**Background**

A regional marine monitoring service needs moored ocean data buoys to report weather, waves, currents and water quality from coastal sites. A small yard will build them to order, about 60 a year. Crews tend them from workboats, with a light crane and hand tools.

**Goals**

- Run unattended for two years between haul-outs, at a mean load of 6 W at 12 V, and for 168 hours with no energy coming in.
- Hold two underwater instruments, each up to 76 mm across, 570 mm long and 10 kg. Each must sense the water under the hull and lift out from above while afloat.
- Carry a weather station with a socket for 42 mm pipe, and antennas with 1-14 threads.
- Be seen: an X topmark from any side, a light at least 1.5 m above the water, and a peak radar echo of at least 2 m² at 32 mm wavelength.
- Let a crew reach batteries and fuses with hand tools and a hand hoist.

**Constraints**

- At most 1.8 m wide and 4.2 m high with its mooring fittings, for truck and shed. At most 550 kg without chain, lifted at twice its weight.
- The mooring takes 16 mm chain fittings, hangs at least 200 kg of chain on the buoy and pulls with up to 10 kN.
- Survive a wind of 40 m/s. Heel no more than 15 degrees under a 100 kg technician standing on deck beside the superstructure.
- Stay afloat when the hull is holed.
- Electronics sealed to IP67. Salt water, strong sun and marine growth throughout.
- Works cost under €7,000 a buoy without instruments and radios. Tooling under €20,000 in all.

---

### What the sea and the crew ask

Four loads size the structure:

- **Mooring:** 10 kN down the chain.
- **Crane:** 9 kN, twice the weight of a 457 kg buoy.
- **Technician:** 1 kN on the deck.
- **Gale:** at 40 m/s the air's pressure is ½ × 1.25 × 40² = 1 kPa, or 300 N on a 730 × 410 panel.

Energy rules out a sealed store. Two years at 6 W is 105 kWh, over 250 kg of lithium cells at 0.4 kWh/kg. The buoy must charge itself.

### Standing up under a technician

A float's stiffness against heel grows with the fourth power of its diameter. A man 0.35 m off the axis heels it with about 340 N m.

| Option | Waterplane stiffness, ρgπR⁴/4 | Verdict |
|---|---|---|
| 1.2 m disc | 1.0 kN m/rad; 19 degrees | too tender |
| **1.5 m disc** | 2.5 kN m/rad; 8 degrees before weight aloft is counted | chosen |
| 1.2 m disc on a tail 0.5 m longer, all that the height allows | 1.0 kN m/rad, with lower ballast | lifts about 620 kg up to its rim; buoy, chain and technician weigh about 730 kg |

Weight goes low. A 273 mm tail holds 85 kg of steel plates, with the batteries above them. The 200 kg of chain pulls at the very bottom and is part of the stability.

### A float that cannot sink, from one mould

Glass fibre needs much hand work at 60 a year, and a steel hull rusts and is heavy. Rotationally moulded polyethylene with a 10 mm wall takes knocks. A whole float is too large for the oven, so it is two like halves from one mould, butt-welded. That also saves a second tool.

Poured foam fills the shell: 27.3 kg at 35 kg/m³ is 0.78 m³, which displaces 800 kg of sea water. Buoy and submerged chain weigh about 630 kg, so a holed shell still floats.

### Keeping the big loads out of the plastic

Polyethylene creeps, so chain and crane pull on metal. Slings go round four 25 mm bars across the corners of the tower's top frame. From there the load runs down the legs to an aluminium hub plate, through four M16 tie rods, and into the steel keel flange and tail. The float is clamped between the two plates.

Plain nuts would lose their grip as the float creeps. Each rod therefore has a rubber spring, squeezed from 32 to about 25 mm, that gives 3 kN. The four hold 12 kN, more than the crane's 9 kN. But the tail with ballast and rack adds nearly 2 kN, net of its lift, to the chain's 10 kN, which leaves the clamp almost no margin under a straight pull.

- **Lifting bar:** 2,250 N at the middle of 110 mm gives 62 N m, or 40 MPa; 80 MPa if two bars carry it all, against about 100 MPa beside a weld.
- **Mooring eye:** 10 kN over (60 − 27) × 22 mm is 14 MPa.
- **Swivel:** rated at 2 t, against the shackle's 3.25 t.

Shackle and swivel let the buoy heel, pitch and turn on its chain. A hardened bush in the eye takes the wear and can be renewed.

### One dry well, steel below and stainless above

Below the float, the well is painted mild steel with eight zinc anodes. Stainless throughout would cost more and gain little there. At the splash zone, where paint chips and air feeds rust, it changes to a 324 × 3 mm stainless barrel. The wider barrel also gives the cables room to loop beside the rack.

The anodes hold 15.6 kg × 780 Ah/kg. With 1.5 m² of wet metal quite bare at 0.1 A/m², they last about nine years.

Batteries, charger and logger form one rack, wired on the bench. Its 248 mm discs pass a 257 mm hatch. The flat lid seals on an O-ring, and its eight ports face up under a hood.

### Power from whichever side faces the sun

The buoy turns freely, so one large panel could face away for days. Four 50 W panels slope at 45 degrees, one on each tower face. A day needs 144 Wh, which one panel gives in 2.9 hours of full sun. Two 65 Ah batteries hold 1,560 Wh; 168 hours take 1,008 Wh, or 65 %.

Two struts prop each panel. A gale puts about 300 N into the pair, and each strut is sized for 400 N, should one carry it all.

### Marks that a ship reads rightly

With a stem 0.4 m shorter, the reflector or the position receiver would hide the middle of the X on two bearings. So the stem stands 0.73 m over the platform, and the whole X clears both. In a gale the X takes about 50 N at 0.75 m, and the stem 22 N at half that height: 46 N m, or 30 MPa in its 25 mm bar. Beside a weld this alloy yields at about 100 MPa.

The X makes the buoy a special mark, so its lantern is yellow. Ships could take a red one for the side of a channel.

### Instruments that lift out

Instruments bolted under the hull would need a diver. Instead, two perforated tubes pass through the float. Each instrument hangs from a cover beside the deck and comes up by a handle, and its lower guide must leave the tube before the carrier can tilt out past the panel.

### Materials and processes at 60 a year

| Family | Material | Process | What it asks of the shape |
|---|---|---|---|
| Float | HDPE | rotational moulding, routing | draft in sleeves; grooves cut afterwards |
| Instrument tubes | HDPE | sawn pipe, drilled | stock size; welds to the float |
| Tail, keel flange, fins | mild steel S235 | sawing, laser, welding, epoxy | flat blanks |
| Barrel, lid, its flange | stainless steel 316 | sawing, laser; flange milled and ground | face ground after welding |
| Plates of deck and tower | aluminium 5052-H32 | laser | no bends |
| Tubes and bars of deck and tower | aluminium 6061-T6 | sawing, drilling, welding | straight cuts and mitres |
| Guides | acetal | laser, drilling | flat outline |

Apart from the float's mould there is no costly tool. Panels, batteries, sensors, radios, lantern, warning plates, connectors and mooring gear are bought.

### Cables

Leads from panels and top gear run down inside the legs, through grommets, to two potted boxes on deck. Short trunks go on to the lid. The cellular antenna has its own mast and lead. The deck lead to each instrument plugs into its cover, and comes off before lifting. Every 12 V branch has its own resettable fuse.

### Building and opening it

Weld and leak-test the well, then stack the ballast. Lower the float over it, add the deck and tighten the rods. Lower in the rack, close the lid, hang the instruments, bolt on the tower and platform, hinge the panels, and shackle on the swivel.

For service, the hood and twelve lid screws come off, and two eye nuts lift the rack up between the tower's legs.

### Check against the brief

| Target | Verdict |
|---|---|
| 1.8 m wide, 4.2 m high | met: 1.57 m over the panels, 3.66 m |
| 550 kg | met by estimate: budget 400 kg, sum of parts about 457 kg; to be weighed |
| 168 hours at 6 W | met when new: 65 % of nominal capacity; the loss to cold and ageing is to be worked out |
| Two 10 kg instruments, out from above | met by layout; lifting afloat to be tested |
| Weather station and antenna mounts | met: 41.8 mm spigot, 1-14 studs |
| Chain 10 kN | open: eye and swivel hold a straight pull, but the clamp has almost nothing left for creep; it needs stronger springs, sized for slanting snatches too, and both are to be tested |
| Lift at twice the weight | met for the bars by calculation; top frame, welds and hub plate to be worked out; proof load to be tested |
| 40 m/s | to be tested: estimated heel 34 degrees, and the platform's hold on the topmark's stem |
| Technician, 15 degrees | to be tested: estimate 11 degrees with 200 kg of chain |
| Afloat when holed | met: 800 kg of lift against 630 kg |
| IP67 | to be tested |
| Two years afloat | anodes met for the buoy's own metal, but 200 kg of bare chain adds 6.4 m² and could empty them in 1.8 years: it needs its own anodes or an insulated link; winter sun's yield and the float's UV grade aren't shown yet; the chain's draw, paint and growth to be tested |
| Light 1.5 m up | met: about 1.8 m |
| Radar echo 2 m² | met by calculation: 2.9 m² peak, along a corner's axis 35 degrees off the level; the echo toward a ship is to be tested |
| X from any side | met: the whole X stands above the reflector and the position receiver, with its tips at 3.58 m; only the thin whip antenna crosses it |
| Batteries and fuses in reach | met with a short hoist: the lower fuse needs 0.6 m of lift, and 1.0 m is free above the rack; taking the rack right out means unbolting the tower |
| Cost and tooling | not costed; served by one float mould, a mild steel tail and stock sections; to be priced against both limits before release |

A weak spot remains:

- Without its chain the buoy must not be boarded afloat: a technician would capsize it. Four plates glued to the deck, one to a side, say so, and a buoy that has lost its chain must be hauled out before anyone works on it. The service has yet to say whether that rule will do; if not, the tail needs more ballast.

design.py (build123d, millimetres) builds the pieces and their assembly, and ends with product, the parts list, where each made piece names the folder of its shop programs. Its other words: bodies: what moves as one, the first standing still; joins: how the copies of a body hold; joints: a tree, each at 0 in the pose drawn; holds_by: the pair that keeps a setting, or hand, or load; cables: drawn only; order: each copy with the way it comes from, and how far; show: about six seconds of the product at work; stands: false if it is held, hung or bolted down; mounted: what a wall, door or bench holds; set: formed after fitting; slack: loose by nature, but captive; in_place: wound, tied or threaded where it sits; carries: the load of its use; yearly: how many are made in a year; spec: the ratings, loads, sizes and flows of such a product; tools: tool points with their payload. Part 1 of 3:

FILE: design.py
"""Moored ocean monitoring data buoy: polyethylene float, finned steel well, aluminium tower, four solar panels."""

from functools import cache
from math import atan2, cos, degrees, hypot, radians, sin, sqrt, tan

from build123d import *


# Heights are above the foot of the tail, which stands GEAR_DROP over the floor; angles run from +x toward +y.

# Float: two like halves, butt-welded flush along y = 0 to one shell, because a whole float is too large for the oven
FLOAT_R, FLOAT_WALL, FLOAT_EDGE = 750, 10, 22
KEEL_Z, CHINE_Z, PARTING_Z, RIM_Z, PLATEAU_Z = 537, 662, 830, 1050, 1154
BOTTOM_R = FLOAT_R - (CHINE_Z - KEEL_Z)
SHOULDER_R, SHOULDER_Z, PLATEAU_R = 490, 1102, 418
BORE_R, RECESS_R, RECESS_Z = 164.5, 295, 610  # the bore bears on the well's barrel
CORE_DRAFT, SLEEVE_EDGE, TIE_WAY_D = 0.5, 16, 26  # the instrument tubes and the tie rods pass through moulded sleeves
LAND_PLAY, LAND_DRAFT = 0.2, 1.5  # four short lands centre a tube in its sleeve; an oval or full-size pipe gives way between them
CORE_GAP = 1.5  # poured foam fills the shell; it is drawn this far inside the moulded wall, which scatters
GROOVE_ZS, GROOVE_W, GROOVE_DEEP = (728, 894), 40, 3  # routed, to a depth from the probed side, since a mould of two halves takes no undercut
LUG_ANGLES, LUG_W, LUG_TOP, LUG_TAIL_Z, LUG_ROOT = (-135, -45), 70, 1150, 1108, 10
EYE_R, EYE_Z, LINER_D, LINER_WALL, LINER_PLAY = 672, 1102, 50, 3, 0.2  # for hand lines and fenders; a crane takes the lifting bars
DRAIN_W, DRAIN_R = 110, 370
PLUG_ANGLES, PLUG_Z, PLUG_D, PLUG_PLAY, PLUG_L = (-107, -102.5, -92, -81.5, -77), 590, 16, 0.1, FLOAT_WALL + 1

# Instrument tubes and their carriers
TUBE_R, TUBE_ANGLE, TUBE_D, TUBE_WALL, TUBE_PLAY = 590, -22.5, 180, 7, 3
TUBE_Z, TUBE_TOP = 300, 1130
PORT_D, PORT_Z, PORT_PITCH, PORT_ROWS, PORT_COUNT = 16, 25, 42, 5, 8
COVER_D, COVER_T, COLLAR_T = 220, 4, 8
COLLAR_LEAD_IN, INSERT_D, INSERT_FLANGE = 6, 8, (11, 1)
COVER_HANDLE, COVER_HANDLE_X = (125, 60), 12.5  # span and height, for a gloved hand
COVER_SOCKET = (-25, -45)
COVER_FLAT, COVER_BOLT_R, COVER_BOLT_ANGLES = 68, 100, (-105, -35, 35, 105)  # the flat clears the deck
PROBE_D, PROBE_L, PROBE_Z, PROBE_BOLT_R, PROBE_PLUG_X, PROBE_PLUG_H = 76, 570, 310, 28, -27, 35
HANGER_D, HANGER_WALL, HANGER_PLATE_T = 25, 2, 4
HANGER_Z = PROBE_Z + PROBE_L + HANGER_PLATE_T
GUIDE_T, GUIDE_R, GUIDE_EAR_W, GUIDE_BOLT_X, GUIDE_ZS = 15, 81, 30, -55, (600, 830)  # with both guides clear of the tube, the carrier tilts out past the panel

# Well and tail: a steel pipe below the float, and a stainless barrel where waves and air reach it
WELL_D, WELL_WALL = 273, 8
WELL_R, WELL_IN_R = WELL_D / 2, WELL_D / 2 - WELL_WALL
BARREL_D, BARREL_WALL = 324, 3
FLOOR_Z, FLOOR_T, FLOOR_GAP, FLOOR_NIB = 62, 25, 1.5, 8  # the gap is the weld's root; six nibs, dressed to the pipe's bore, centre the floor
AIR_HOLE_D, AIR_HOLE_Z, AIR_HOLE_ANGLES = 12, 46, (67.5, 157.5)  # they let the air out from under the floor
KEEL_FLANGE_D, KEEL_FLANGE_T, KEEL_DRAIN_D, KEEL_DRAIN_R = 550, 12, 20, 180
KEEL_FLANGE_Z = RECESS_Z - KEEL_FLANGE_T
FIN_ANGLE, FIN_W, FIN_T = 22.5, 80, 15
ANODE_R, ANODE_Z, ANODE_W, ANODE_H, ANODE_T, ANODE_WEB = 190, 288, 88, 168, 20, 7
ANODE_SHIFT, ANODE_PITCH = 4, 92
BALLAST_D, BALLAST_BORE, BALLAST_T, BALLAST_COUNT, BALLAST_STUD_L = 248, 24, 25, 8, 260  # 85 kg with the trim plates, stacked dry on the floor
TRIM_T, TRIM_COUNT = 2.5, 10  # rolled plate scatters: 4 to 12 of these make the painted stack up to its drawn height within 1.4, for the stud and the rack's buffers
BALLAST_Z = FLOOR_Z + FLOOR_T
TRIM_TOP = BALLAST_Z + TRIM_COUNT * TRIM_T
BALLAST_TOP = TRIM_TOP + BALLAST_COUNT * BALLAST_T
PILOT_D, PILOT_T, PILOT_LEAD_IN, PILOT_PLAY = 50, 10, 5, 0.6  # the ballast's washer, which also centres the rack

# Four M16 tie rods clamp the float between keel flange and hub plate. Their nuts take up the moulding's scatter, and rubber springs its creep and its growth in the sun
TIE_X, TIE_Y, TIE_D, TIE_L, TIE_TOP, TIE_ACCESS_D = 115, 216, 16, 655, 1195, 42
BUSH_D, BUSH_L, BUSH_FLANGE_D, BUSH_FLANGE_T, BUSH_LEAD_IN, BUSH_PLAY = 25, 32, 38, 4, 2, 0.5
SPRING_D, SPRING_FREE, SPRING_FITTED, SPRING_BITE = 50, 32, 25, 0.4  # 3 kN each

# Hatch: a flat lid with its ports facing up, under a hood that keeps feet and waves off the plugs
LID_D, LID_Z, LID_T, LID_BOLT_R, LID_BOLT_COUNT = BARREL_D, 1202, 8, 150, 12
LID_TOP = LID_Z + LID_T
LID_FLANGE_T = 19.5
BARREL_TOP = LID_Z - LID_FLANGE_T
SEAL_BORE, SEAL_CORD, SEAL_GROOVE_W, SEAL_GROOVE_DEEP = 266, 4, 5.5, 3.1  # face groove for an O-ring 266 x 4, open upward
HOOD_D, HOOD_H, HOOD_T, HOOD_BEND, HOOD_TOP = 306, 20, 2, 4, 1237
HOOD_POST_D, HOOD_POST_R = 12, 118
HANDLE_D, HANDLE_BEND, LID_HANDLE = 8, 12, (50, 24)
SOCKET_R, SOCKET_THREAD, SOCKET_PITCH, SOCKET_FLATS, SOCKET_HEAD, SOCKET_NOSE = 80, 16, 1.5, 27, 5, 9  # M16 x 1.5 bulkhead ports
PORT_SEAL_BORE, PORT_CORD, PORT_SEAT_W, PORT_SEAT_DEEP = 18, 2, 2.7, 1.6
PLUG_H, PLUG_TAIL_Z, PLUG_TAIL_L = 23.5, 18.5, 26
SOCKETS = {"mast": 22.5, "switch": 67.5, "profiler": 112.5, "vent": 157.5, "solar": 202.5, "cellular": 247.5, "sonde": 292.5, "whip": 337.5}

# Mooring gear: the eye stands in the mouth of the tail, so that shackle, swivel and chain lead clear of it
PIN_Z, PIN_D, MOORING_EYE_T, MOORING_EYE_R = 32, 20, 22, 30  # the thickest plate, painted, leaves the shackle free to swing
WEAR_BUSH_D, WEAR_BUSH_BORE, WEAR_BUSH_L, WEAR_BUSH_GRIP = 27, 21, 25, 0.08  # its ends stand proud, and keep the shackle's ears off the paint
SHACKLE_BAR, SHACKLE_GAP, SHACKLE_EAR_T, SHACKLE_DROP = 16, 27, 14, 48
JAW_PIN_D, JAW_GAP, JAW_W, JAW_DEEP, JAW_BASE = 16, 18, 40, 32, 13
JAW_Z = PIN_Z - SHACKLE_DROP - (SHACKLE_GAP - JAW_PIN_D) / 2
SWIVEL_Z = JAW_Z - JAW_DEEP - JAW_BASE
SWIVEL_RING_R, SWIVEL_BAR, SWIVEL_RING_DROP = 31, 14, 46
GEAR_DROP = SWIVEL_RING_DROP + SWIVEL_RING_R + SWIVEL_BAR / 2 - SWIVEL_Z
SHACKLE_W = SHACKLE_GAP + 2 * SHACKLE_EAR_T
SPLIT_PIN_D, SPLIT_PIN_L, SPLIT_PIN_CLEAR, BOLT_TAIL = 4, 32, 3, 20

# Rack: built and wired on the bench, and lowered into the well as one
RACK_BASE_T, RACK_ROD_R, RACK_ROD_L, RACK_ROD_IN = 25, 92, 835, 20
RACK_Z = BALLAST_TOP + RACK_BASE_T
BATTERY_W, BATTERY_D, BATTERY_L, TERMINAL_X, TERMINAL_Z, TERMINAL_H = 166, 168, 350, 45, 305, 7
PAD_W, PAD_T, PAD_GAP = 150, 12, 8  # closed-cell sponge, squeezed by a third
SPACER_D, SPACER_WALL, LONG_SPACER, SHORT_SPACER, RACK_NUT_H = 12, 1.5, BATTERY_L + 2 * PAD_GAP, 55, 6.8
COUPLING_L, BUFFER_D, BUFFER_H, BUFFER_STUD = 24, 40, 40, 12  # the lid squeezes the buffers by 5, and so holds the rack down and steady
SHELF_D, SHELF_T, SCALLOP_R = BALLAST_D, 4, 28
BATTERY_ZS = [RACK_Z + PAD_GAP + k * (LONG_SPACER + SHELF_T) for k in range(2)]
BATTERY_SHELF_Z, POWER_SHELF_Z = (z + BATTERY_L + PAD_GAP for z in BATTERY_ZS)
LOGGER_SHELF_Z = POWER_SHELF_Z + SHELF_T + RACK_NUT_H + SHORT_SPACER
RACK_TOP = LOGGER_SHELF_Z + SHELF_T
EAR_T, EAR_OUT = 4, 6
CHARGER, CHARGER_AT = (113, 100, 40), (0, -15)
DRYER, DRYER_AT = (90, 36, 40), (0, 60)
MODEM, MODEM_AT = (100, 36, 25), (0, 62)
WAVE_SENSOR, WAVE_SENSOR_AT = (60, 36, 25), (-25, -62)
ISOLATOR, ISOLATOR_AT, ISOLATOR_WAY_D = (30, 36, 25), (48, -62), 12
BOARD_L, BOARD_W, BOARD_T, STANDOFF_D, STANDOFF_L = 140, 80, 1.6, 4.2, 12
BOARD_HOLES = [(x, y) for x in (-64, 0, 64) for y in (-34, 34)]
BOARD_Z = LOGGER_SHELF_Z + STANDOFF_L
BOARD_PLUGS = {"supply": (48, -30), "switch": (48, 30), "mast": (17, 30), "profiler": (-14, 30), "modem": (-44, 30), "sonde": (20, -30), "wave": (-44, -30)}
BOARD_PLUG_H = 10

# Deck frame
HUB_D, HUB_BORE, HUB_T, HUB_LOBE_W = 660, 340, 12, 70  # it stands clear of the barrel, and water drains down between them
DECK_W, DECK_ANGLE, DECK_T, DECK_OPENING, DECK_LAND = 850, 35, 4, 400, 3
RAIL, RAIL_WALL = 30, 3
RAIL_Z = PLATEAU_Z + HUB_T
DECK_Z = RAIL_Z + RAIL + DECK_T
SPOKE_START, SPOKE_OFFSET = 215, 25
SPOKE_L = (DECK_W / 2 - RAIL) * sqrt(2) - SPOKE_OFFSET - SPOKE_START
BRIDGE_AT, BRIDGE_SPAN, BRIDGE_POST_D, BRIDGE_POST_H = (514, -70), 70, 20, 30
BRIDGE_L, BRIDGE_W, BRIDGE_T = 96, 28, 8
WARNING_AT, WARNING_L, WARNING_W, WARNING_T = (60, 370), 160, 80, 1.5  # one to a side, since a boat can come up on any
BOX, BOX_X, BOX_EAR = (50, 200, 44), 220, (12, 107)
BOX_SOCKETS, BOX_SOCKET_L, BOX_PLUG_L = ((-13, 17), (1, 25), (-13, 33)), 8, 24  # keyed M8 x 1 connectors
MAST_SOCKETS, SOLAR_SOCKETS = BOX_SOCKETS, BOX_SOCKETS[1:]
MAST_AT, MAST_TUBE_D, MAST_HEAD_D, MAST_WALL = (-270, -256), 35, 60, 3
MAST_EXIT_ANGLE, MAST_EXIT_Z, MAST_DRAIN_D, MAST_DRAIN_Z = -10, 1222, 5, 10
EXIT_D, EXIT_BORE, EXIT_GRIP = 16, 12, 6  # grommet in a round tube; the lead's small plug passes it
REDUCER_Z, REDUCER_H, REDUCER_SPIGOT, REDUCER_BORE, MAST_TOP, MAST_CAP_T = 1400, 40, 8, 20, 1680, 5

# Tower
LEG, LEG_WALL, LEG_XY = 40, 3, 190
TOWER_W = 2 * LEG_XY + LEG
FOOT_W, FOOT_T, FOOT_BOLT_PITCH = 90, 6, 64
LEG_Z, TOP_RAIL_Z = DECK_Z + FOOT_T, 2483
RUNG_L, RUNG_WALL = 2 * LEG_XY - LEG, 4
GROMMET_D, GROMMET_BORE, GROMMET_ZS = 24, 18, (1229, 2150)
RADIO_SHELF_W, RADIO_SHELF_T = 100, 4
CARRIER_D, CARRIER_T, PLATFORM_D, PLATFORM_T = 720, 4, 790, 6
CARRIER_BORE, PLATFORM_BOLT_R, LIGHTENING_D, LIGHTENING_R = 200, 155, 110, 290
LIFTING_D, LIFTING_L, SLING_WINDOW = 25, 110, (40, 166)  # a sling goes round a bar across each corner of the top frame
CARRIER_Z = TOP_RAIL_Z + RAIL
PLATFORM_Z = CARRIER_Z + CARRIER_T + PLATFORM_T

# Panels: s runs down the slope from the hinge, n square to it
CLEVIS_W, CLEVIS_H, CLEVIS_WALL, CLEVIS_L, CLEVIS_PIN, PIN_HOLE = 28.6, 35, 3.6, 26, 22, 8.5  # channel 1 1/8 inch wide; its play takes stock and jig scatter, and the bolt draws the cheeks in
CLEVIS_BOLT_L, CLEVIS_THREAD_L = 50, 22
HINGE_X, HINGE_Z, HINGE_Y, SLOPE = LEG_XY + RAIL / 2 + CLEVIS_PIN, 2200, 97, 45
FRAME_L, FRAME_W, FRAME_S, FRAME_N, ANGLE, ANGLE_WALL = 740, 420, 20, 2, 25, 3
PANEL_L, PANEL_W, PANEL_H, PANEL_BOLT_PITCH = 730, 410, 25, (440, 392)
PANEL_S, PANEL_N = FRAME_S + FRAME_L / 2, FRAME_N + ANGLE_WALL
PANEL_LIP, CORNER_L, CORNER_H, CORNER_T = 13, 36, 8, 1
PANEL_BOX_S, PANEL_BOX_N = -320, 5
CROSS_BAR_W, CROSS_BAR_T, TONGUE_T = 40, 5, 20
STRUT, STRUT_WALL = 20, 3
STRUT_S, STRUT_Y, STRUT_L, STRUT_END = 387, 148, 375, 11
STRUT_RUN = STRUT_S * cos(radians(SLOPE)) - CLEVIS_PIN * sin(radians(SLOPE))
STRUT_RISE = sqrt(STRUT_L**2 - STRUT_RUN**2)
STRUT_Z = HINGE_Z - STRUT_S * sin(radians(SLOPE)) - CLEVIS_PIN * cos(radians(SLOPE)) - STRUT_RISE
RADIO_SHELF_Z = HINGE_Z - RAIL / 2

# Gear on the platform
POST = 20  # solid bar
POST_R, POST_FOOT_L, POST_Z = 440, 75, PLATFORM_Z + POST / 2
POST_ANGLES = {"lantern": 0, "receiver": 45, "reflector": 180, "whip": -45}
LANTERN_Z, SEAT_D, SEAT_T, SEAT_BOLT_R, LANTERN_BASE_H = 2650, 150, 5, 65, 15
SLEEVE_D, SLEEVE_L, SLEEVE_Y = 11, 20, 22  # the lantern's cable sleeve, behind its post
REFLECTOR_Z, REFLECTOR_R, REFLECTOR_T, REFLECTOR_POST_TOP, REFLECTOR_BOLT_ZS = 2940, 167, 2, 2900, (2830, 2880)
WHIP_Z, WHIP_D, WHIP_BASE_H, WHIP_TOP, WHIP_POST_TOP, WHIP_BOLT_ZS = 2675, 30, 125, 3505, 2780, (2700, 2760)
WHIP_R = POST_R + POST / 2 + WHIP_D / 2 - 1
POLE_D, POLE_WALL, POLE_Z, POLE_TOP, RECEIVER_POST_TOP = 38, 3, 2462, 2780, 2650
POLE_EXIT_Z = 2536
POLE_R = POST_R + POST / 2 + POLE_D / 2
STUD_THREAD, STUD_PITCH, STUD_L = 25.4, 1.814, 20  # 1"-14 marine antenna mount
STUD_SEAT, STUD_SPIGOT_L, STUD_FLANGE_T, STUD_BORE, STUD_RELIEF_D, STUD_RELIEF_L = 32, 10, 5, 14, 22.5, 4
TOPMARK_Y, TOPMARK_Z, TOPMARK_ANGLE, TOPMARK_T, TOPMARK_BAR, TOPMARK_ARMS = 350, 3273, 24, 5, 30, (206, 162)  # the whole X stands above reflector and position receiver
STEM_D, STEM_DROP = 25, 22
STEM_FOOT_D, STEM_FOOT_T = 60, 8
DOME_D, DOME_H, DOME_BOLT_R = 255, 210, 80
WEATHER_X, SPIGOT_FLANGE_D, SPIGOT_FLANGE_T, SPIGOT_BOLT_R, SPIGOT_D, SPIGOT_H = -303, 90, 5, 34, 48, 30
SPIGOT_PIN_D, SPIGOT_PIN_L, SPIGOT_BORE, SPIGOT_EXIT_D, SPIGOT_EXIT_Z = 42, 35, 25, 12, 16  # the pin has the outside of a 1 1/4 inch pipe

FIT = 0.2  # play of spigots and slots that are welded
TUBE_CORNER = 2  # outer radius of the square tubes
VENT_D, VENT_X = 3, 60  # vents and drains a tube that is welded shut
PITCH = {3: 0.5, 4: 0.7, 5: 0.8, 6: 1, 8: 1.25, 10: 1.5, 12: 1.75, 16: 2, 20: 2.5}
TAP_DRILL = {4: 3.3, 5: 4.2, 6: 5, 8: 6.8, 10: 8.5, 12: 10.2}
CLEAR = {3: 3.4, 4: 4.5, 5: 5.5, 6: 6.6, 8: 9, 10: 11, 12: 13.5, 16: 17.5}
HEXAGON = {5: (8, 3.5, 4.7, 6.2), 6: (10, 4, 5.2, 7), 8: (13, 5.3, 6.8, 9.2), 10: (16, 6.4, 8.4, 11.4), 12: (18, 7.5, 10.8, 14.4), 16: (24, 10, 14.8, 19.6), 20: (30, 12.5, 18, 24)}  # flats, head, nut, locking nut
WASHER = {8: (8.4, 16, 1.6), 16: (17, 30, 3)}
UP, DOWN = (Align.CENTER, Align.CENTER, Align.MIN), (Align.CENTER, Align.CENTER, Align.MAX)
QUARTERS = (0, 90, 180, 270)


def polar(r, angle):
    return r * cos(radians(angle)), r * sin(radians(angle))


def ring_of(r, count, start=0):
    return [polar(r, start + 360 * k / count) for k in range(count)]


def square_of(x, y):
    return [(a, b) for a in (-x, x) for b in (-y, y)]


def ear_holes(size, at=(0, 0)):
    return [(at[0] + side * (size[0] / 2 + EAR_OUT), at[1]) for side in (-1, 1)]


def handle_holes(size, x=0):
    return [(x + side * size[0] / 2, 0) for side in (-1, 1)]


LID_BOLTS, HOOD_POSTS, TIES = ring_of(LID_BOLT_R, LID_BOLT_COUNT, 15), ring_of(HOOD_POST_R, 4), square_of(TIE_X, TIE_Y)
LID_PORTS, TUBE_SPOTS = [polar(SOCKET_R, a) for a in SOCKETS.values()], ring_of(TUBE_R, 2, TUBE_ANGLE)
RACK_RODS, ANODE_HOLES = ring_of(RACK_ROD_R, 4), [(ANODE_R - WELL_R, ANODE_Z + side * ANODE_PITCH / 2) for side in (-1, 1)]
COVER_BOLTS, PROBE_BOLTS = [polar(COVER_BOLT_R, a) for a in COVER_BOLT_ANGLES], ring_of(PROBE_BOLT_R, 3)
LEGS, FOOT_BOLTS = square_of(LEG_XY, LEG_XY), square_of(FOOT_BOLT_PITCH / 2, FOOT_BOLT_PITCH / 2)
TOWER_BOLTS = [(x + a, y + b) for x, y in LEGS for a, b in FOOT_BOLTS]
BOX_SCREWS = square_of(BOX_X + BOX_EAR[0], BOX_EAR[1])
POWER_SCREWS = ear_holes(CHARGER, CHARGER_AT) + ear_holes(DRYER, DRYER_AT)
LOGGER_SCREWS = ear_holes(MODEM, MODEM_AT) + ear_holes(WAVE_SENSOR, WAVE_SENSOR_AT) + ear_holes(ISOLATOR, ISOLATOR_AT)
ISOLATOR_WAY = (ISOLATOR_AT[0], ISOLATOR_AT[1] + 7)
PLATFORM_BOLTS, CABLE_DROPS = ring_of(PLATFORM_BOLT_R, 4), [(LEG_XY, -LEG_XY), (LEG_XY, LEG_XY)]
SEAT_BOLTS, DOME_BOLTS, SPIGOT_BOLTS = ring_of(SEAT_BOLT_R, 3), ring_of(DOME_BOLT_R, 4, 45), ring_of(SPIGOT_BOLT_R, 3)
SPIGOT_SCREWS = [(WEATHER_X + x, y) for x, y in SPIGOT_BOLTS]
PANEL_BOLTS = square_of(PANEL_BOLT_PITCH[0] / 2, PANEL_BOLT_PITCH[1] / 2)
LID_TAP, FLOOR_TAP, HOOD_TAP, PROBE_TAP, LANTERN_TAP, DOME_TAP = 12, 15, 12, 14, 13, 14  # depths of the blind threads
BALLAST_STUD_IN = 12


# Shapes that several pieces share


def holes(d, spots):
    """Round holes as a sketch of their own, to subtract from the one that is being drawn."""
    with BuildSketch(mode=Mode.PRIVATE) as sketch:
        with Locations(*spots):
            Circle(d / 2)
    return sketch.sketch


def disc(d, t, *drilled):
    """A round plate on z = 0; drilled: (diameter, places)."""
    with BuildPart() as part:
        with BuildSketch():
            Circle(d / 2)
            for size, spots in drilled:
                add(holes(size, spots), mode=Mode.SUBTRACT)
        extrude(amount=t)
    return part.part


def pipe(d, wall, length):
    return disc(d, length, (d - 2 * wall, [(0, 0)]))


def turned(*outline):
    """The body that an outline of (radius, z) sweeps about z."""
    with BuildPart() as part:
        with BuildSketch(Plane.XZ):
            Polygon(*outline, align=None)
        revolve(axis=Axis.Z)
    return part.part


def blind_thread(d, deep):
    """A tapped hole from z = 0 down; the drill goes two pitches deeper."""
    core, end = TAP_DRILL[d] / 2, -deep - 2 * PITCH[d]
    return turned((0, 0), (0, end - 0.6 * core), (core, end), (core, -deep), (d / 2, -deep), (d / 2, 0))


def mitred(section, w, length, start, end):
    """A section along x, its middle line from 0 to length, its ends mitred in the plane of its width w."""
    a, b = (w * tan(radians(mitre)) for mitre in (start, end))
    with BuildPart() as part:
        with BuildSketch(Plane.YZ.offset(-w)):
            add(section)
        extrude(amount=length + 2 * w)
        with BuildSketch():
            Polygon((-a, -w), (length - b, -w), (length + b, w), (a, w), align=None)
        extrude(amount=w, both=True, mode=Mode.INTERSECT)
    return part.part


def box_tube(w, h, wall, length, start=0, end=0):
    with BuildSketch(mode=Mode.PRIVATE) as section:
        RectangleRounded(w, h, TUBE_CORNER)
        Rectangle(w - 2 * wall, h - 2 * wall, mode=Mode.SUBTRACT)
    return mitred(section.sketch, w, length, start, end)


def square_bar(w, length, start=0, end=0):
    with BuildSketch(mode=Mode.PRIVATE) as section:
        Rectangle(w, w)
    return mitred(section.sketch, w, length, start, end)


def vented(tube):
    with BuildPart() as part:
        add(tube)
        with Locations((VENT_X, 0)):
            Cylinder(VENT_D / 2, RAIL, align=DOWN, mode=Mode.SUBTRACT)
    return part.part


# Float


def rounded_outline(corners, inset):
    """An outline through corners (x, y, radius), drawn in by inset."""
    with BuildSketch(mode=Mode.PRIVATE) as sketch:
        with BuildLine():
            FilletPolyline([c[:2] for c in corners], radius=[c[2] for c in corners], close=True)
        make_face()
        if inset:
            offset(amount=-inset)
    return sketch.sketch


def lug_body(inset):
    side = [(400, 960, 0), (744, 960, 0), (716, LUG_TOP, 40), (648, LUG_TOP, 30), (604, LUG_TAIL_Z, 20), (400, LUG_TAIL_Z, 0)]
    with BuildPart() as lug:
        with BuildSketch(Plane.XZ):
            add(rounded_outline(side, inset))
        extrude(amount=LUG_W / 2 - inset, both=True)
        crest = [e for e in lug.edges() if abs(e.center().Y) > 1 and e.center().Z > 1000 and e.center().X > PLATEAU_R]
        fillet(crest, FLOAT_EDGE - inset)
    return lug.part


def drain_body(inset):
    top, mouth = PLATEAU_Z + 96, FLOAT_R + 50
    with BuildPart() as drain:
        with BuildSketch(Plane.XZ):
            add(rounded_outline([(DRAIN_R, top, 0), (DRAIN_R + 6, 1062, 24), (mouth, 973, 0), (mouth, top, 0)], 0))
        extrude(amount=DRAIN_W / 2, both=True)
        fillet([e for e in drain.edges() if abs(e.center().Y) > 1 and e.center().Z < top - 1 and e.center().X < mouth - 1], 16)
        if inset:
            offset(amount=inset)
    return drain.part


def drafted(r, z):
    """The radius at height z of a way through the float whose waist, at the parting, has the radius r."""
    return r + abs(z - PARTING_Z) * tan(radians(CORE_DRAFT))


def sleeve_core(d):
    low, high = KEEL_Z - 20, PLATEAU_Z + 20
    return turned((0, low), (drafted(d / 2, low), low), (d / 2, PARTING_Z), (drafted(d / 2, high), high), (0, high))


def tube_core(inset):
    across = TUBE_D + LAND_PLAY + 2 * inset
    with BuildPart() as lands:
        for way in (1, -1):
            with BuildSketch(Plane.XY.offset(PARTING_Z)):
                Rectangle(across, across)
            extrude(amount=way * (PLATEAU_Z - KEEL_Z), taper=-LAND_DRAFT)
    with BuildPart() as core:
        add(sleeve_core(TUBE_D + TUBE_PLAY + 2 * inset))
        add(lands.part, mode=Mode.INTERSECT)
    return core.part


@cache
def float_body(inset=0):
    """The whole float as a solid; with the wall as inset, the room in it."""
    section = [
        (BORE_R, PARTING_Z, 0), (drafted(BORE_R, RECESS_Z), RECESS_Z, FLOAT_EDGE), (RECESS_R, RECESS_Z, 18), (RECESS_R + 8, KEEL_Z, FLOAT_EDGE),
        (BOTTOM_R, KEEL_Z, FLOAT_EDGE), (FLOAT_R, CHINE_Z, FLOAT_EDGE), (FLOAT_R, RIM_Z, 40),
        (SHOULDER_R, SHOULDER_Z, 20), (PLATEAU_R, PLATEAU_Z, 30), (drafted(BORE_R, PLATEAU_Z), PLATEAU_Z, FLOAT_EDGE),
    ]
    lug, drain = lug_body(inset), drain_body(inset)
    sleeves = ((tube_core(inset), TUBE_SPOTS), (sleeve_core(TIE_WAY_D + 2 * inset), TIES))
    with BuildPart() as body:
        with BuildSketch(Plane.XZ):
            add(rounded_outline(section, inset))
        revolve(axis=Axis.Z)
        with PolarLocations(0, 4, LUG_ANGLES[0]):
            add(lug)
        fillet(body.edges(Select.NEW), LUG_ROOT + inset)
        with PolarLocations(0, 4):
            add(drain, mode=Mode.SUBTRACT)
        fillet(body.edges(Select.NEW), FLOAT_EDGE - inset)
        for core, spots in sleeves:
            with Locations(*spots):
                add(core, mode=Mode.SUBTRACT)
            fillet(body.edges(Select.NEW), SLEEVE_EDGE - inset)
    return body.part


EYES = [Rot(0, 0, a) * Pos(EYE_R, LUG_W / 2, EYE_Z) * Rot(90, 0, 0) for a in LUG_ANGLES]
PLUGS = [Rot(0, 0, a) * Pos(BOTTOM_R + PLUG_Z - KEEL_Z, 0, PLUG_Z) * Rot(0, 135, 0) for a in PLUG_ANGLES]


def float_openings():
    """What is drilled in a half after moulding: the lugs' eyes, and the holes that the foam is poured through."""
    with BuildPart() as cuts:
        with Locations(*[at * Pos(0, 0, LUG_W / 2) for at in EYES]):
            Cylinder((LINER_D + LINER_PLAY) / 2, LUG_W + 10)
        with Locations(*PLUGS):
            Cylinder(PLUG_D / 2, 2 * PLUG_L)
    return cuts.part


@cache
def make_float_half():
    outside, room, openings = float_body(), float_body(FLOAT_WALL), float_openings()
    groove = pipe(2 * (FLOAT_R + GROOVE_DEEP), 2 * GROOVE_DEEP, GROOVE_W)
    with BuildPart() as half:
        add(outside)
        add(room, mode=Mode.SUBTRACT)
        with Locations(*[(0, 0, z) for z in GROOVE_ZS]):
            add(groove, mode=Mode.SUBTRACT)
        split(bisect_by=Plane.XZ)
        add(openings, mode=Mode.SUBTRACT)
    return half.part


@cache
def make_foam_core():
    room, openings = float_body(FLOAT_WALL + CORE_GAP), float_openings()
    with BuildPart() as core:
        add(room)
        with PolarLocations(0, 2):
            add(openings, mode=Mode.SUBTRACT)
    return core.part


@cache
def make_foam_plug():
    with BuildPart() as plug:
        Cylinder((PLUG_D - PLUG_PLAY) / 2, PLUG_L, align=DOWN)
        chamfer(plug.edges().filter_by(GeomType.CIRCLE).sort_by(Axis.Z)[0], 1)
    return plug.part


@cache
def make_eye_liner():
    return pipe(LINER_D, LINER_WALL, LUG_W)


PORTS = [Rot(0, 0, 360 * k / PORT_COUNT) * Pos(TUBE_D / 2, 0, PORT_Z + row * PORT_PITCH) * Rot(0, 90, 0) for row in range(PORT_ROWS) for k in range(PORT_COUNT)]


@cache
def make_instrument_tube():
    with BuildPart() as tube:
        add(pipe(TUBE_D, TUBE_WALL, TUBE_TOP - COLLAR_T - TUBE_Z))
        with Locations(*PORTS):
            Cylinder(PORT_D / 2, 4 * TUBE_WALL, mode=Mode.SUBTRACT)
    return tube.part


@cache
def make_tube_collar():  # it stands on the tube's end, and its mouth leads the carrier's guides in
    with BuildPart() as collar:
        add(pipe(COVER_D, (COVER_D - TUBE_D) / 2 + TUBE_WALL, COLLAR_T))
        chamfer(collar.edges().filter_by(GeomType.CIRCLE).group_by(Axis.Z)[-1].sort_by(SortBy.RADIUS)[0], COLLAR_LEAD_IN)
        with Locations(*[(x, y, COLLAR_T) for x, y in COVER_BOLTS]):
            Hole(INSERT_D / 2)
    return collar.part


@cache
def make_collar_insert():
    (flange, t), body = INSERT_FLANGE, INSERT_D / 2 + 0.05
    return turned((3, -t), (flange / 2, -t), (flange / 2, 0), (body, 0), (body, COLLAR_T), (3, COLLAR_T))


# Instrument carriers


@cache
def make_tube_cover():
    with BuildPart() as cover:
        with BuildSketch() as plan:
            Circle(COVER_D / 2)
            with Locations((-COVER_FLAT, 0)):
                Rectangle(COVER_D, COVER_D, align=(Align.MAX, Align.CENTER), mode=Mode.SUBTRACT)
            add(holes(CLEAR[6], COVER_BOLTS), mode=Mode.SUBTRACT)
            add(holes(HANDLE_D + FIT, handle_holes(COVER_HANDLE, COVER_HANDLE_X)), mode=Mode.SUBTRACT)
            add(holes(SOCKET_THREAD, [COVER_SOCKET]), mode=Mode.SUBTRACT)
            Circle(4, mode=Mode.SUBTRACT)
        extrude(amount=COVER_T)
    return cover.part


@cache
def make_handle(span, height):
    half = span / 2
    with BuildPart() as handle:
        with BuildLine(Plane.XZ) as path:
            FilletPolyline((-half, 0), (-half, height), (half, height), (half, 0), radius=HANDLE_BEND)
        with BuildSketch():
            with Locations((-half, 0)):
                Circle(HANDLE_D / 2)
        sweep(path=path.wire())
    return handle.part


@cache
def make_hanger():
    return pipe(HANGER_D, HANGER_WALL, TUBE_TOP - HANGER_Z)


@cache
def make_hanger_plate():
    with BuildPart() as plate:
        with BuildSketch():
            Circle(PROBE_D / 2)
            Circle(4, mode=Mode.SUBTRACT)
            add(holes(CLEAR[5], PROBE_BOLTS), mode=Mode.SUBTRACT)
            SlotCenterPoint((PROBE_PLUG_X - 10, 0), (PROBE_PLUG_X, 0), 17, mode=Mode.SUBTRACT)
        extrude(amount=HANGER_PLATE_T)
    return plate.part


@cache
def make_guide_clamp():  # a slit collar with three fingers that steady the instrument in its tube
    with BuildPart() as clamp:
        with BuildSketch():
            Circle(PROBE_D / 2 + 10)
            with Locations(*[Rot(0, 0, a) for a in (-115, 0, 115)]):
                SlotCenterPoint((GUIDE_R / 2, 0), (GUIDE_R - 10, 0), 20)
            with Locations((GUIDE_BOLT_X + 5, 0)):
                RectangleRounded(30, GUIDE_EAR_W, 2)
            Circle(PROBE_D / 2, mode=Mode.SUBTRACT)
            Rectangle(GUIDE_R, 4, align=(Align.MAX, Align.CENTER), mode=Mode.SUBTRACT)
        extrude(amount=GUIDE_T)
        with Locations((GUIDE_BOLT_X, 0, GUIDE_T / 2)):
            Cylinder(CLEAR[6] / 2, GUIDE_EAR_W, rotation=(90, 0, 0), mode=Mode.SUBTRACT)
    return clamp.part


def probe_housing(start):
    """An instrument's pressure case from start up, with its connector and three tapped holes on top."""
    with BuildPart() as case:
        with Locations((0, 0, start)):
            Cylinder(PROBE_D / 2, PROBE_L - start, align=UP)
        with Locations((PROBE_PLUG_X, 0, PROBE_L)):
            Cylinder(7, PROBE_PLUG_H, align=UP)
        with Locations(*[(x, y, PROBE_L) for x, y in PROBE_BOLTS]):
            Cylinder(2.5, PROBE_TAP, align=DOWN, mode=Mode.SUBTRACT)
    return case.part


def make_sonde():  # five probes round a wiper
    with BuildPart() as sonde:
        add(probe_housing(170))
        with Locations((0, 0, 20)):
            Cylinder(6, 150, align=UP)
            with PolarLocations(25, 5):
                Cylinder(10, 150, align=UP)
        with Locations((0, 0, 8)):
            Cylinder(4, 12, align=UP)
        with Locations((12, 0, 4)):
            Box(40, 8, 8)
    return sonde.part


def make_profiler():  # three transducers look down and out of the tube
    with BuildPart() as profiler:
        add(probe_housing(24))
        with Locations((0, 0, 6)):
            Cone(12, PROBE_D / 2, 18, align=UP)
        with PolarLocations(20, 3):
            with Locations(Pos(0, 0, 16) * Rot(0, -25, 0)):
                Cylinder(14, 18)
    return profiler.part


# Well and tail

AIR_HOLES = [Rot(0, 0, a) * Pos(WELL_R, 0, AIR_HOLE_Z) * Rot(0, 90, 0) for a in AIR_HOLE_ANGLES]


@cache
def make_well_pipe():
    with BuildPart() as well:
        add(pipe(WELL_D, WELL_WALL, KEEL_FLANGE_Z))
        with Locations(*AIR_HOLES):
            Cylinder(AIR_HOLE_D / 2, 4 * WELL_WALL, mode=Mode.SUBTRACT)
    return well.part


@cache
def make_well_barrel():
    return pipe(BARREL_D, BARREL_WALL, BARREL_TOP - RECESS_Z)


@cache
def make_well_floor():
    thread = blind_thread(12, FLOOR_TAP)
    with BuildPart() as floor:
        with BuildSketch():
            Circle(WELL_IN_R - FLOOR_GAP)
            with PolarLocations(WELL_IN_R - FIT - FLOOR_NIB / 2, 6):
                Circle(FLOOR_NIB / 2)
        extrude(amount=FLOOR_T)
        with Locations((0, 0, FLOOR_T)):
            add(thread, mode=Mode.SUBTRACT)
    return floor.part


@cache
def make_mooring_eye():
    with BuildPart() as eye:
        with BuildSketch():
            Polygon((-MOORING_EYE_R, 0), (MOORING_EYE_R, 0), (MOORING_EYE_R + 15, FLOOR_Z - PIN_Z), (-MOORING_EYE_R - 15, FLOOR_Z - PIN_Z), align=None)
            Circle(MOORING_EYE_R)
            Circle(WEAR_BUSH_D / 2, mode=Mode.SUBTRACT)
        extrude(amount=MOORING_EYE_T)
    return eye.part


@cache
def make_wear_bush():
    return disc(WEAR_BUSH_D + WEAR_BUSH_GRIP, WEAR_BUSH_L, (WEAR_BUSH_BORE, [(0, 0)]))


@cache
def make_keel_flange():  # the pipe and the barrel butt against its two faces
    return disc(KEEL_FLANGE_D, KEEL_FLANGE_T, (2 * WELL_IN_R, [(0, 0)]), (KEEL_DRAIN_D, ring_of(KEEL_DRAIN_R, 4)), (CLEAR[TIE_D], TIES))


@cache
def make_fin():
    with BuildPart() as fin:
        with BuildSketch():
            Rectangle(FIN_W, KEEL_FLANGE_Z, align=Align.MIN)
            add(holes(CLEAR[8], ANODE_HOLES), mode=Mode.SUBTRACT)
        extrude(amount=FIN_T)
    return fin.part


@cache
def make_anode():
    with BuildPart() as anode:
        with Locations((ANODE_SHIFT, 0)):
            Box(ANODE_W, ANODE_H, ANODE_T, align=UP)
        chamfer(anode.edges().group_by(Axis.Z)[-1], 3)
        with Locations((0, -ANODE_PITCH / 2, ANODE_T), (0, ANODE_PITCH / 2, ANODE_T)):
            CounterBoreHole(CLEAR[8] / 2, 13, ANODE_T - ANODE_WEB)
    return anode.part


@cache
def make_ballast_plate():
    return disc(BALLAST_D, BALLAST_T, (BALLAST_BORE, [(0, 0)]))


@cache
def make_trim_plate():  # the stud centres it
    return disc(BALLAST_D, TRIM_T, (CLEAR[12], [(0, 0)]))


def make_rack_pilot():
    bore, r = CLEAR[12] / 2, PILOT_D / 2
    return turned((bore, 0), (r, 0), (r, PILOT_T - PILOT_LEAD_IN), (r - PILOT_LEAD_IN, PILOT_T), (bore, PILOT_T))


@cache
def make_tie_bush():  # keeps the stainless rod off the aluminium deck, and pegs the deck into the float's sleeve
    bore, r, flange = (TIE_D + BUSH_PLAY) / 2, BUSH_D / 2, BUSH_FLANGE_D / 2
    return turned((bore, -BUSH_L), (r - BUSH_LEAD_IN, -BUSH_L), (r, BUSH_LEAD_IN - BUSH_L), (r, 0), (flange, 0), (flange, BUSH_FLANGE_T), (bore, BUSH_FLANGE_T))


@cache
def make_tie_spring():  # as fitted
    return disc(SPRING_D, SPRING_FITTED + SPRING_BITE, (WASHER[TIE_D][0], [(0, 0)]))


@cache
def make_spring_washer():
    bore, _, t = WASHER[TIE_D]
    return disc(SPRING_D, t, (bore, [(0, 0)]))


# Hatch


@cache
def make_lid_flange():
    thread = blind_thread(8, LID_TAP)
    with BuildPart() as flange:
        add(pipe(LID_D, LID_D / 2 - WELL_IN_R, LID_FLANGE_T))
        with BuildSketch(Plane.XY.offset(LID_FLANGE_T)):
            Circle(SEAL_BORE / 2 + SEAL_GROOVE_W)
            Circle(SEAL_BORE / 2, mode=Mode.SUBTRACT)
        extrude(amount=-SEAL_GROOVE_DEEP, mode=Mode.SUBTRACT)
        with Locations(*[(x, y, LID_FLANGE_T) for x, y in LID_BOLTS]):
            add(thread, mode=Mode.SUBTRACT)
    return flange.part


@cache
def make_lid():
    return disc(LID_D, LID_T, (CLEAR[8], LID_BOLTS), (SOCKET_THREAD, LID_PORTS))


@cache
def make_hood_post():
    height, thread = HOOD_TOP - HOOD_T - LID_TOP, blind_thread(6, HOOD_TAP)
    with BuildPart() as post:
        Cylinder(HOOD_POST_D / 2, height, align=UP)
        with Locations((0, 0, height)):
            add(thread, mode=Mode.SUBTRACT)
    return post.part


def make_hood():  # drawn as it is spun, rim up
    with BuildPart() as hood:
        Cylinder(HOOD_D / 2, HOOD_H, align=UP)
        fillet(hood.edges().filter_by(GeomType.CIRCLE).sort_by(Axis.Z)[0], HOOD_BEND + HOOD_T)
        offset(amount=-HOOD_T, openings=hood.faces().sort_by(Axis.Z)[-1])
        with Locations(*[(x, y, HOOD_T) for x, y in HOOD_POSTS]):
            Hole(CLEAR[6] / 2)
        with Locations(*[(x, y, HOOD_T) for x, y in handle_holes(LID_HANDLE)]):
            Hole((HANDLE_D + FIT) / 2)
    return hood.part


@cache
def make_o_ring(bore, cord):
    with BuildPart() as seal:
        Torus((bore + cord) / 2, cord / 2)
    return seal.part


@cache
def make_socket(nose):
    """A bulkhead fitting: thread in the plate, hexagon with a groove for its O-ring, and a nose of that length"""
    with BuildPart() as socket:
        Cylinder(SOCKET_THREAD / 2, LID_T, align=DOWN)
        with BuildSketch():
            RegularPolygon(SOCKET_FLATS / 2, 6, major_radius=False)
        extrude(amount=SOCKET_HEAD)
        with BuildSketch():
            Circle(PORT_SEAL_BORE / 2 + PORT_SEAT_W)
            Circle(PORT_SEAL_BORE / 2, mode=Mode.SUBTRACT)
        extrude(amount=PORT_SEAT_DEEP, mode=Mode.SUBTRACT)
        Cylinder(7, SOCKET_HEAD + nose, align=UP)
    return socket.part


@cache
def make_plug(tail):
    """A keyed plug with a threaded locking sleeve; its lead leaves sideways, by a tail of that length"""
    mouth, floor = SOCKET_HEAD, SOCKET_HEAD + SOCKET_NOSE + 0.5
    with BuildPart() as plug:
        add(turned((7, mouth), (9.5, mouth), (9.5, floor), (8, floor + 1.5), (8, PLUG_H), (0, PLUG_H), (0, floor), (7, floor)))
        if tail:
            with Locations(Pos(0, 0, PLUG_TAIL_Z) * Rot(0, 90, 0)):
                Cylinder(3.9, tail, align=UP)
    return plug.part


# Mooring gear


def make_shackle():
    leg = (SHACKLE_GAP + SHACKLE_BAR) / 2
    with BuildPart() as shackle:
        with BuildLine(Plane.YZ) as path:
            Line((-leg, -16), (-leg, -SHACKLE_DROP))
            ThreePointArc((-leg, -SHACKLE_DROP), (0, -SHACKLE_DROP - leg), (leg, -SHACKLE_DROP))
            Line((leg, -SHACKLE_DROP), (leg, -16))
        with BuildSketch(Plane.XY.offset(-16)):
            with Locations((0, -leg)):
                Circle(SHACKLE_BAR / 2)
        sweep(path=path.wire())
        with Locations(*[(0, side * (SHACKLE_GAP + SHACKLE_EAR_T - 0.5) / 2, 0) for side in (-1, 1)]):
            Cylinder(21, SHACKLE_EAR_T + 0.5, rotation=(90, 0, 0))
        Cylinder(PIN_D / 2 + 0.25, 80, rotation=(90, 0, 0), mode=Mode.SUBTRACT)
    return shackle.part


def split_pin_seat(d, grip):
    """Where a split pin enters its bolt, just beyond the nut."""
    return Pos(0, -d / 2, -grip - d / 2 - SPLIT_PIN_CLEAR) * Rot(90, 0, 0)


def make_gear_bolt(d, grip):
    blank = make_bolt(d, grip + BOLT_TAIL)
    with BuildPart() as bolt:
        add(blank)
        with Locations(split_pin_seat(d, grip)):
            Cylinder(SPLIT_PIN_D / 2, 3 * d, mode=Mode.SUBTRACT)
    return bolt.part


@cache
def make_split_pin():  # with its legs spread
    shank = PIN_D + 1
    with BuildPart() as pin:
        with Locations((0, 0, 1.2)):
            Cylinder(SPLIT_PIN_D / 2, shank + 2.2, align=DOWN)
        with Locations((0, 0, 3.9)):
            Torus(2.7, 1.1, rotation=(90, 0, 0))
        with Locations(*[Pos(side * 0.7, 0, -shank) * Rot(0, -side * 50, 0) for side in (-1, 1)]):
            Box(1.6, 3, SPLIT_PIN_L - shank, align=DOWN)
    return pin.part


def make_swivel_jaw():
    base = -JAW_DEEP - JAW_BASE
    with BuildPart() as jaw:
        with BuildSketch(Plane.YZ):
            Circle(17)
            Rectangle(34, -base, align=(Align.CENTER, Align.MAX))
            Circle(JAW_PIN_D / 2 + 0.25, mode=Mode.SUBTRACT)
        extrude(amount=JAW_W / 2, both=True)
        with Locations((0, 0, -JAW_DEEP)):
            Box(JAW_GAP, 40, 60, align=UP, mode=Mode.SUBTRACT)
        with Locations((0, 0, base)):
            Cylinder(8, 16, align=DOWN)
        with Locations((0, 0, base - 15.5)):
            Cylinder(13, 10, align=DOWN)
    return jaw.part


def make_swivel_eye():
    with BuildPart() as eye:
        with Locations((0, 0, -SWIVEL_RING_DROP)):
            Torus(SWIVEL_RING_R, SWIVEL_BAR / 2, rotation=(90, 0, 0))
        with Locations((0, 0, -0.4)):
            Cylinder(19, 15, align=DOWN)
        Cylinder(8.2, 40, mode=Mode.SUBTRACT)
        with Locations((0, 0, -15.4)):
            Cylinder(14, 16, align=DOWN, mode=Mode.SUBTRACT)
    return eye.part


# Rack


def make_rack_base():  # of steel, as one more plate of ballast
    return disc(SHELF_D, RACK_BASE_T, (PILOT_D + PILOT_PLAY, [(0, 0)]), (8, RACK_RODS))


def shelf(*drilled):
    """A round shelf with a scallop for cables beside each bulkhead port."""
    with BuildPart() as plate:
        with BuildSketch():
            Circle(SHELF_D / 2)
            add(holes(2 * SCALLOP_R, [polar(SHELF_D / 2, a) for a in SOCKETS.values()]), mode=Mode.SUBTRACT)
            for size, spots in ((CLEAR[8], RACK_RODS), *drilled):
                add(holes(size, spots), mode=Mode.SUBTRACT)
        extrude(amount=SHELF_T)
    return plate.part


def make_battery_shelf():
    return shelf()


def make_power_shelf():
    return shelf((4, POWER_SCREWS))


def make_logger_shelf():
    return shelf((4, LOGGER_SCREWS), (STANDOFF_D, BOARD_HOLES), (ISOLATOR_WAY_D, [ISOLATOR_WAY]))


@cache
def make_long_spacer():
    return pipe(SPACER_D, SPACER_WALL, LONG_SPACER)


@cache
def make_short_spacer():
    return pipe(SPACER_D, SPACER_WALL, SHORT_SPACER)


@cache
def make_battery_pad():
    with BuildPart() as pad:
        with BuildSketch():
            RectangleRounded(PAD_W, PAD_W, 10)
        extrude(amount=PAD_T)
    return pad.part


TERMINALS = [Pos(side * TERMINAL_X, -BATTERY_D / 2 - TERMINAL_H, TERMINAL_Z) * Rot(90, 0, 0) for side in (1, -1)]  # plus, minus


@cache
def make_battery():
    with BuildPart() as battery:
        with BuildSketch():
            RectangleRounded(BATTERY_W, BATTERY_D, 8)
        extrude(amount=BATTERY_L)
        with Locations((0, 0, BATTERY_L)):
            Box(90, 56, 36, align=DOWN, mode=Mode.SUBTRACT)
        with Locations((0, 0, BATTERY_L - 11)):
            Cylinder(6, 92, rotation=(0, 90, 0))
        with Locations(*TERMINALS):
            Cylinder(9, TERMINAL_H, align=DOWN)
            Cylinder(3, 12, align=DOWN, mode=Mode.SUBTRACT)
    return battery.part


@cache
def make_terminal(height):
    """What is screwed onto a battery's post: a fuse block or a plain lug."""
    return turned((0, -8), (3, -8), (3, 0), (10, 0), (10, height), (0, height))


def rack_unit(size):
    """A cased unit with an ear at each end."""
    with BuildPart() as unit:
        with BuildSketch():
            RectangleRounded(*size[:2], 4)
        extrude(amount=size[2])
        chamfer(unit.edges().group_by(Axis.Z)[-1], 1.5)
        with BuildSketch():
            SlotCenterToCenter(size[0] + 2 * EAR_OUT, 12)
            add(holes(CLEAR[4], ear_holes(size)), mode=Mode.SUBTRACT)
        extrude(amount=EAR_T)
    return unit.part


def make_isolator():
    with BuildPart() as isolator:
        add(rack_unit(ISOLATOR))
        with Locations((0, -7, ISOLATOR[2])):
            Cylinder(9, 3, align=UP)
            Box(18, 5, 10, align=UP)
    return isolator.part


@cache
def make_rack_buffer():
    with BuildPart() as buffer:
        Cylinder(BUFFER_D / 2, BUFFER_H, align=UP)
        Cylinder(4, BUFFER_STUD, align=DOWN)
    return buffer.part


@cache
def make_eye_nut():
    with BuildPart() as nut:
        Cylinder(10, 8.5, align=UP)
        with Locations((0, 0, 19)):
            Torus(14, 4, rotation=(90, 0, 0))
        Cylinder(4, 12, align=UP, mode=Mode.SUBTRACT)
    return nut.part


def make_logger_board():
    with BuildPart() as board:
        with BuildSketch():
            Rectangle(BOARD_L, BOARD_W)
            add(holes(3.2, BOARD_HOLES), mode=Mode.SUBTRACT)
        extrude(amount=BOARD_T)
    return board.part


# Deck frame


def make_hub_plate():
    with BuildPart() as plate:
        with BuildSketch():
            Circle(HUB_D / 2)
            SlotCenterPoint((0.8 * MAST_AT[0], 0.8 * MAST_AT[1]), MAST_AT, HUB_LOBE_W)
            Circle(HUB_BORE / 2, mode=Mode.SUBTRACT)
            add(holes(BUSH_D + BUSH_PLAY, TIES), mode=Mode.SUBTRACT)
        extrude(amount=HUB_T)
    return plate.part


@cache
def make_deck_rail():
    return vented(box_tube(RAIL, RAIL, RAIL_WALL, DECK_W - RAIL, 45, -45))


@cache
def make_deck_spoke():
    return box_tube(RAIL, RAIL, RAIL_WALL, SPOKE_L, 0, -45)


@cache
def make_foot_pad():
    with BuildPart() as pad:
        with BuildSketch():
            Rectangle(FOOT_W, FOOT_W)
            add(holes(8, FOOT_BOLTS), mode=Mode.SUBTRACT)
        extrude(amount=RAIL)
    return pad.part


def make_deck_plate():
    with BuildPart() as plate:
        with BuildSketch():
            RectangleRounded(DECK_W - 2 * DECK_LAND, DECK_W - 2 * DECK_LAND, 5, rotation=DECK_ANGLE)
            Circle(DECK_OPENING / 2, mode=Mode.SUBTRACT)
            for size, spots in ((CLEAR[8], TOWER_BOLTS), (4, BOX_SCREWS), (TIE_ACCESS_D, TIES), (MAST_TUBE_D + 2 * FIT, [MAST_AT])):
                add(holes(size, spots), mode=Mode.SUBTRACT)
        extrude(amount=DECK_T)
    return plate.part


@cache
def make_bridge_post():
    return disc(BRIDGE_POST_D, BRIDGE_POST_H)


@cache
def make_bridge_bar():
    with BuildPart() as bar:
        with BuildSketch():
            RectangleRounded(BRIDGE_L, BRIDGE_W, 10)
        extrude(amount=BRIDGE_T)
    return bar.part


@cache
def make_warning_plate():
    with BuildPart() as plate:
        with BuildSketch():
            RectangleRounded(WARNING_L, WARNING_W, 8)
        extrude(amount=WARNING_T)
    return plate.part


def box_sockets(spots):
    return [Pos(x, side * BOX[1] / 2, z) * Rot(-90 * side, 0, 0) for x, z in spots for side in (-1, 1)]


def make_junction_box(sockets):
    with BuildPart() as box:
        with BuildSketch():
            RectangleRounded(*BOX[:2], 4)
        extrude(amount=BOX[2])
        chamfer(box.edges().group_by(Axis.Z)[-1], 2)
        with BuildSketch():
            with Locations((BOX_EAR[0], 0)):
                SlotCenterToCenter(2 * BOX_EAR[1], 14, rotation=90)
            add(holes(CLEAR[4], [(BOX_EAR[0], side * BOX_EAR[1]) for side in (-1, 1)]), mode=Mode.SUBTRACT)
        extrude(amount=EAR_T)
        with Locations(*box_sockets(sockets)):
            Cylinder(4, BOX_SOCKET_L, align=UP)
    return box.part


@cache
def make_box_plug():
    return turned((4, 0), (5.5, 0), (5.5, 16), (4, BOX_PLUG_L), (0, BOX_PLUG_L), (0, BOX_SOCKET_L + 0.5), (4, BOX_SOCKET_L + 0.5))

MAST_EXIT = Pos(MAST_TUBE_D / 2, 0, MAST_EXIT_Z - RAIL_Z) * Rot(0, 90, 0)
MAST_DRAIN = Pos(-MAST_TUBE_D / 2, 0, MAST_DRAIN_Z) * Rot(0, -90, 0)


def make_mast_tube():  # stands on the hub plate and is held again by the deck plate
    with BuildPart() as tube:
        add(pipe(MAST_TUBE_D, MAST_WALL, REDUCER_Z - RAIL_Z))
        with Locations(MAST_EXIT):
            Cylinder(EXIT_D / 2, MAST_TUBE_D / 2, mode=Mode.SUBTRACT)
        with Locations(MAST_DRAIN):
            Cylinder(MAST_DRAIN_D / 2, MAST_TUBE_D / 2, mode=Mode.SUBTRACT)
    return tube.part


REDUCER_SPIGOTS = [d / 2 - MAST_WALL - FIT / 2 for d in (MAST_TUBE_D, MAST_HEAD_D)]


def make_mast_reducer():
    (low, high), top = REDUCER_SPIGOTS, REDUCER_H + REDUCER_SPIGOT
    return turned(
        (REDUCER_BORE / 2, -REDUCER_SPIGOT), (low - 1, -REDUCER_SPIGOT), (low, 1 - REDUCER_SPIGOT), (low, 0), (MAST_TUBE_D / 2, 0),
        (MAST_HEAD_D / 2, REDUCER_H - 2), (MAST_HEAD_D / 2, REDUCER_H), (high, REDUCER_H), (high, top - 1), (high - 1, top), (REDUCER_BORE / 2, top),
    )


def make_mast_head():
    return pipe(MAST_HEAD_D, MAST_WALL, MAST_TOP - REDUCER_Z - REDUCER_H)


def make_mast_cap():
    return disc(MAST_HEAD_D, MAST_CAP_T, (STUD_SEAT, [(0, 0)]))


@cache
def make_antenna_stud():
    spigot, top, neck = (STUD_SEAT - FIT) / 2, STUD_FLANGE_T + STUD_L, STUD_FLANGE_T + STUD_RELIEF_L
    return turned(
        (STUD_BORE / 2, -STUD_SPIGOT_L), (spigot - 1, -STUD_SPIGOT_L), (spigot, 1 - STUD_SPIGOT_L), (spigot, 0), (POLE_D / 2, 0), (POLE_D / 2, STUD_FLANGE_T),
        (STUD_RELIEF_D / 2, STUD_FLANGE_T), (STUD_RELIEF_D / 2, neck), (STUD_THREAD / 2, neck), (STUD_THREAD / 2, top - 1.5), (STUD_THREAD / 2 - 1.5, top), (STUD_BORE / 2, top),
    )


@cache
def make_can_antenna():
    with BuildPart() as antenna:
        add(turned((25, -4), (40, -4), (40, 30), (34, 42), (34, 269), (31, 272), (0, 272), (0, 0), (25, 0)))
        Cylinder(STUD_THREAD / 2, STUD_L + 2, align=UP, mode=Mode.SUBTRACT)
    return antenna.part


# Tower


@cache
def make_foot_plate():
    with BuildPart() as foot:
        with BuildSketch():
            RectangleRounded(FOOT_W, FOOT_W, 10)
            add(holes(CLEAR[8], FOOT_BOLTS), mode=Mode.SUBTRACT)
        extrude(amount=FOOT_T)
    return foot.part


LEG_HOLES = [(z - LEG_Z, 0, LEG / 2) for z in GROMMET_ZS]


@cache
def make_leg():
    with BuildPart() as leg:
        add(box_tube(LEG, LEG, LEG_WALL, TOP_RAIL_Z - LEG_Z))
        with Locations(*LEG_HOLES):
            Cylinder(GROMMET_D / 2, 2 * LEG_WALL, align=DOWN, mode=Mode.SUBTRACT)
    return leg.part


@cache
def make_rung():
    return vented(box_tube(RAIL, RAIL, RUNG_WALL, RUNG_L))


@cache
def make_top_rail():
    with BuildPart() as rail:
        add(box_tube(LEG, RAIL, RAIL_WALL, TOWER_W))
        with Locations((TOWER_W - LEG / 2, 0)):
            Cylinder(GROMMET_D / 2, RAIL, mode=Mode.SUBTRACT)
    return rail.part


@cache
def make_top_tie():
    return vented(box_tube(LEG, RAIL, RAIL_WALL, RUNG_L))


@cache
def make_lifting_bar():
    with BuildSketch() as section:
        Circle(LIFTING_D / 2)
    return mitred(section.sketch, LIFTING_D, LIFTING_L, -45, 45)


def sling_windows():
    """An opening over each lifting bar"""
    near, far = SLING_WINDOW
    with BuildSketch(mode=Mode.PRIVATE) as windows:
        with PolarLocations(0, 4):
            Polygon((far, near), (far, far), (near, far), align=None)
        fillet(windows.vertices(), 12)
    return windows.sketch


def make_radio_shelf():
    with BuildPart() as plate:
        with BuildSketch():
            RectangleRounded(RADIO_SHELF_W, 2 * LEG_XY + RAIL / 2, 5)
            Circle(STUD_SEAT / 2, mode=Mode.SUBTRACT)
        extrude(amount=RADIO_SHELF_T)
    return plate.part


def make_platform_carrier():
    with BuildSketch() as window:
        Circle(CARRIER_D / 2 - 30)
        with Locations((TOWER_W / 2 + 10, 0)):
            Rectangle(CARRIER_D, RUNG_L, align=(Align.MIN, Align.CENTER), mode=Mode.INTERSECT)
        fillet(window.vertices(), 15)
    with BuildPart() as carrier:
        with BuildSketch():
            Circle(CARRIER_D / 2)
            Circle(CARRIER_BORE / 2, mode=Mode.SUBTRACT)
            add(sling_windows(), mode=Mode.SUBTRACT)
            with PolarLocations(0, 4):
                add(window.sketch, mode=Mode.SUBTRACT)
            add(holes(CLEAR[8], PLATFORM_BOLTS), mode=Mode.SUBTRACT)
            add(holes(GROMMET_D + 8, CABLE_DROPS), mode=Mode.SUBTRACT)
        extrude(amount=CARRIER_T)
    return carrier.part


@cache
def make_grommet(wall, hole=GROMMET_D, inside=GROMMET_BORE):
    bore, groove = inside / 2, hole / 2
    barb, lip = groove + 0.8, groove + 2
    return turned((bore, -wall - 2), (groove - 0.5, -wall - 2), (barb, -wall - 0.5), (barb, -wall), (groove, -wall), (groove, 0), (lip, 0), (lip, 2), (bore, 2))


# Panels


@cache
def make_clevis():
    with BuildPart() as clevis:
        Box(CLEVIS_L, CLEVIS_W, CLEVIS_H, align=UP)
        with Locations((0, 0, CLEVIS_WALL)):
            Box(CLEVIS_L, CLEVIS_W - 2 * CLEVIS_WALL, CLEVIS_H, align=UP, mode=Mode.SUBTRACT)
        with Locations((0, 0, CLEVIS_PIN)):
            Cylinder(PIN_HOLE / 2, CLEVIS_W, rotation=(90, 0, 0), mode=Mode.SUBTRACT)
    return clevis.part


def frame_angle(length, drilled=()):
    """An angle with its heel along x, mitred at both ends."""
    with BuildPart() as angle:
        with BuildSketch():
            Polygon((0, 0), (length, 0), (length - ANGLE, ANGLE), (ANGLE, ANGLE), align=None)
            if drilled:
                add(holes(CLEAR[6], drilled), mode=Mode.SUBTRACT)
        extrude(amount=ANGLE)
        with Locations((0, ANGLE_WALL, ANGLE_WALL)):
            Box(length, ANGLE, ANGLE, align=Align.MIN, mode=Mode.SUBTRACT)
    return angle.part


FRAME_HOLES = [(FRAME_L / 2 + x, FRAME_W / 2 + y) for x, y in PANEL_BOLTS if y < 0]


@cache
def make_frame_side():
    return frame_angle(FRAME_L, FRAME_HOLES)


@cache
def make_frame_end():
    return frame_angle(FRAME_W)
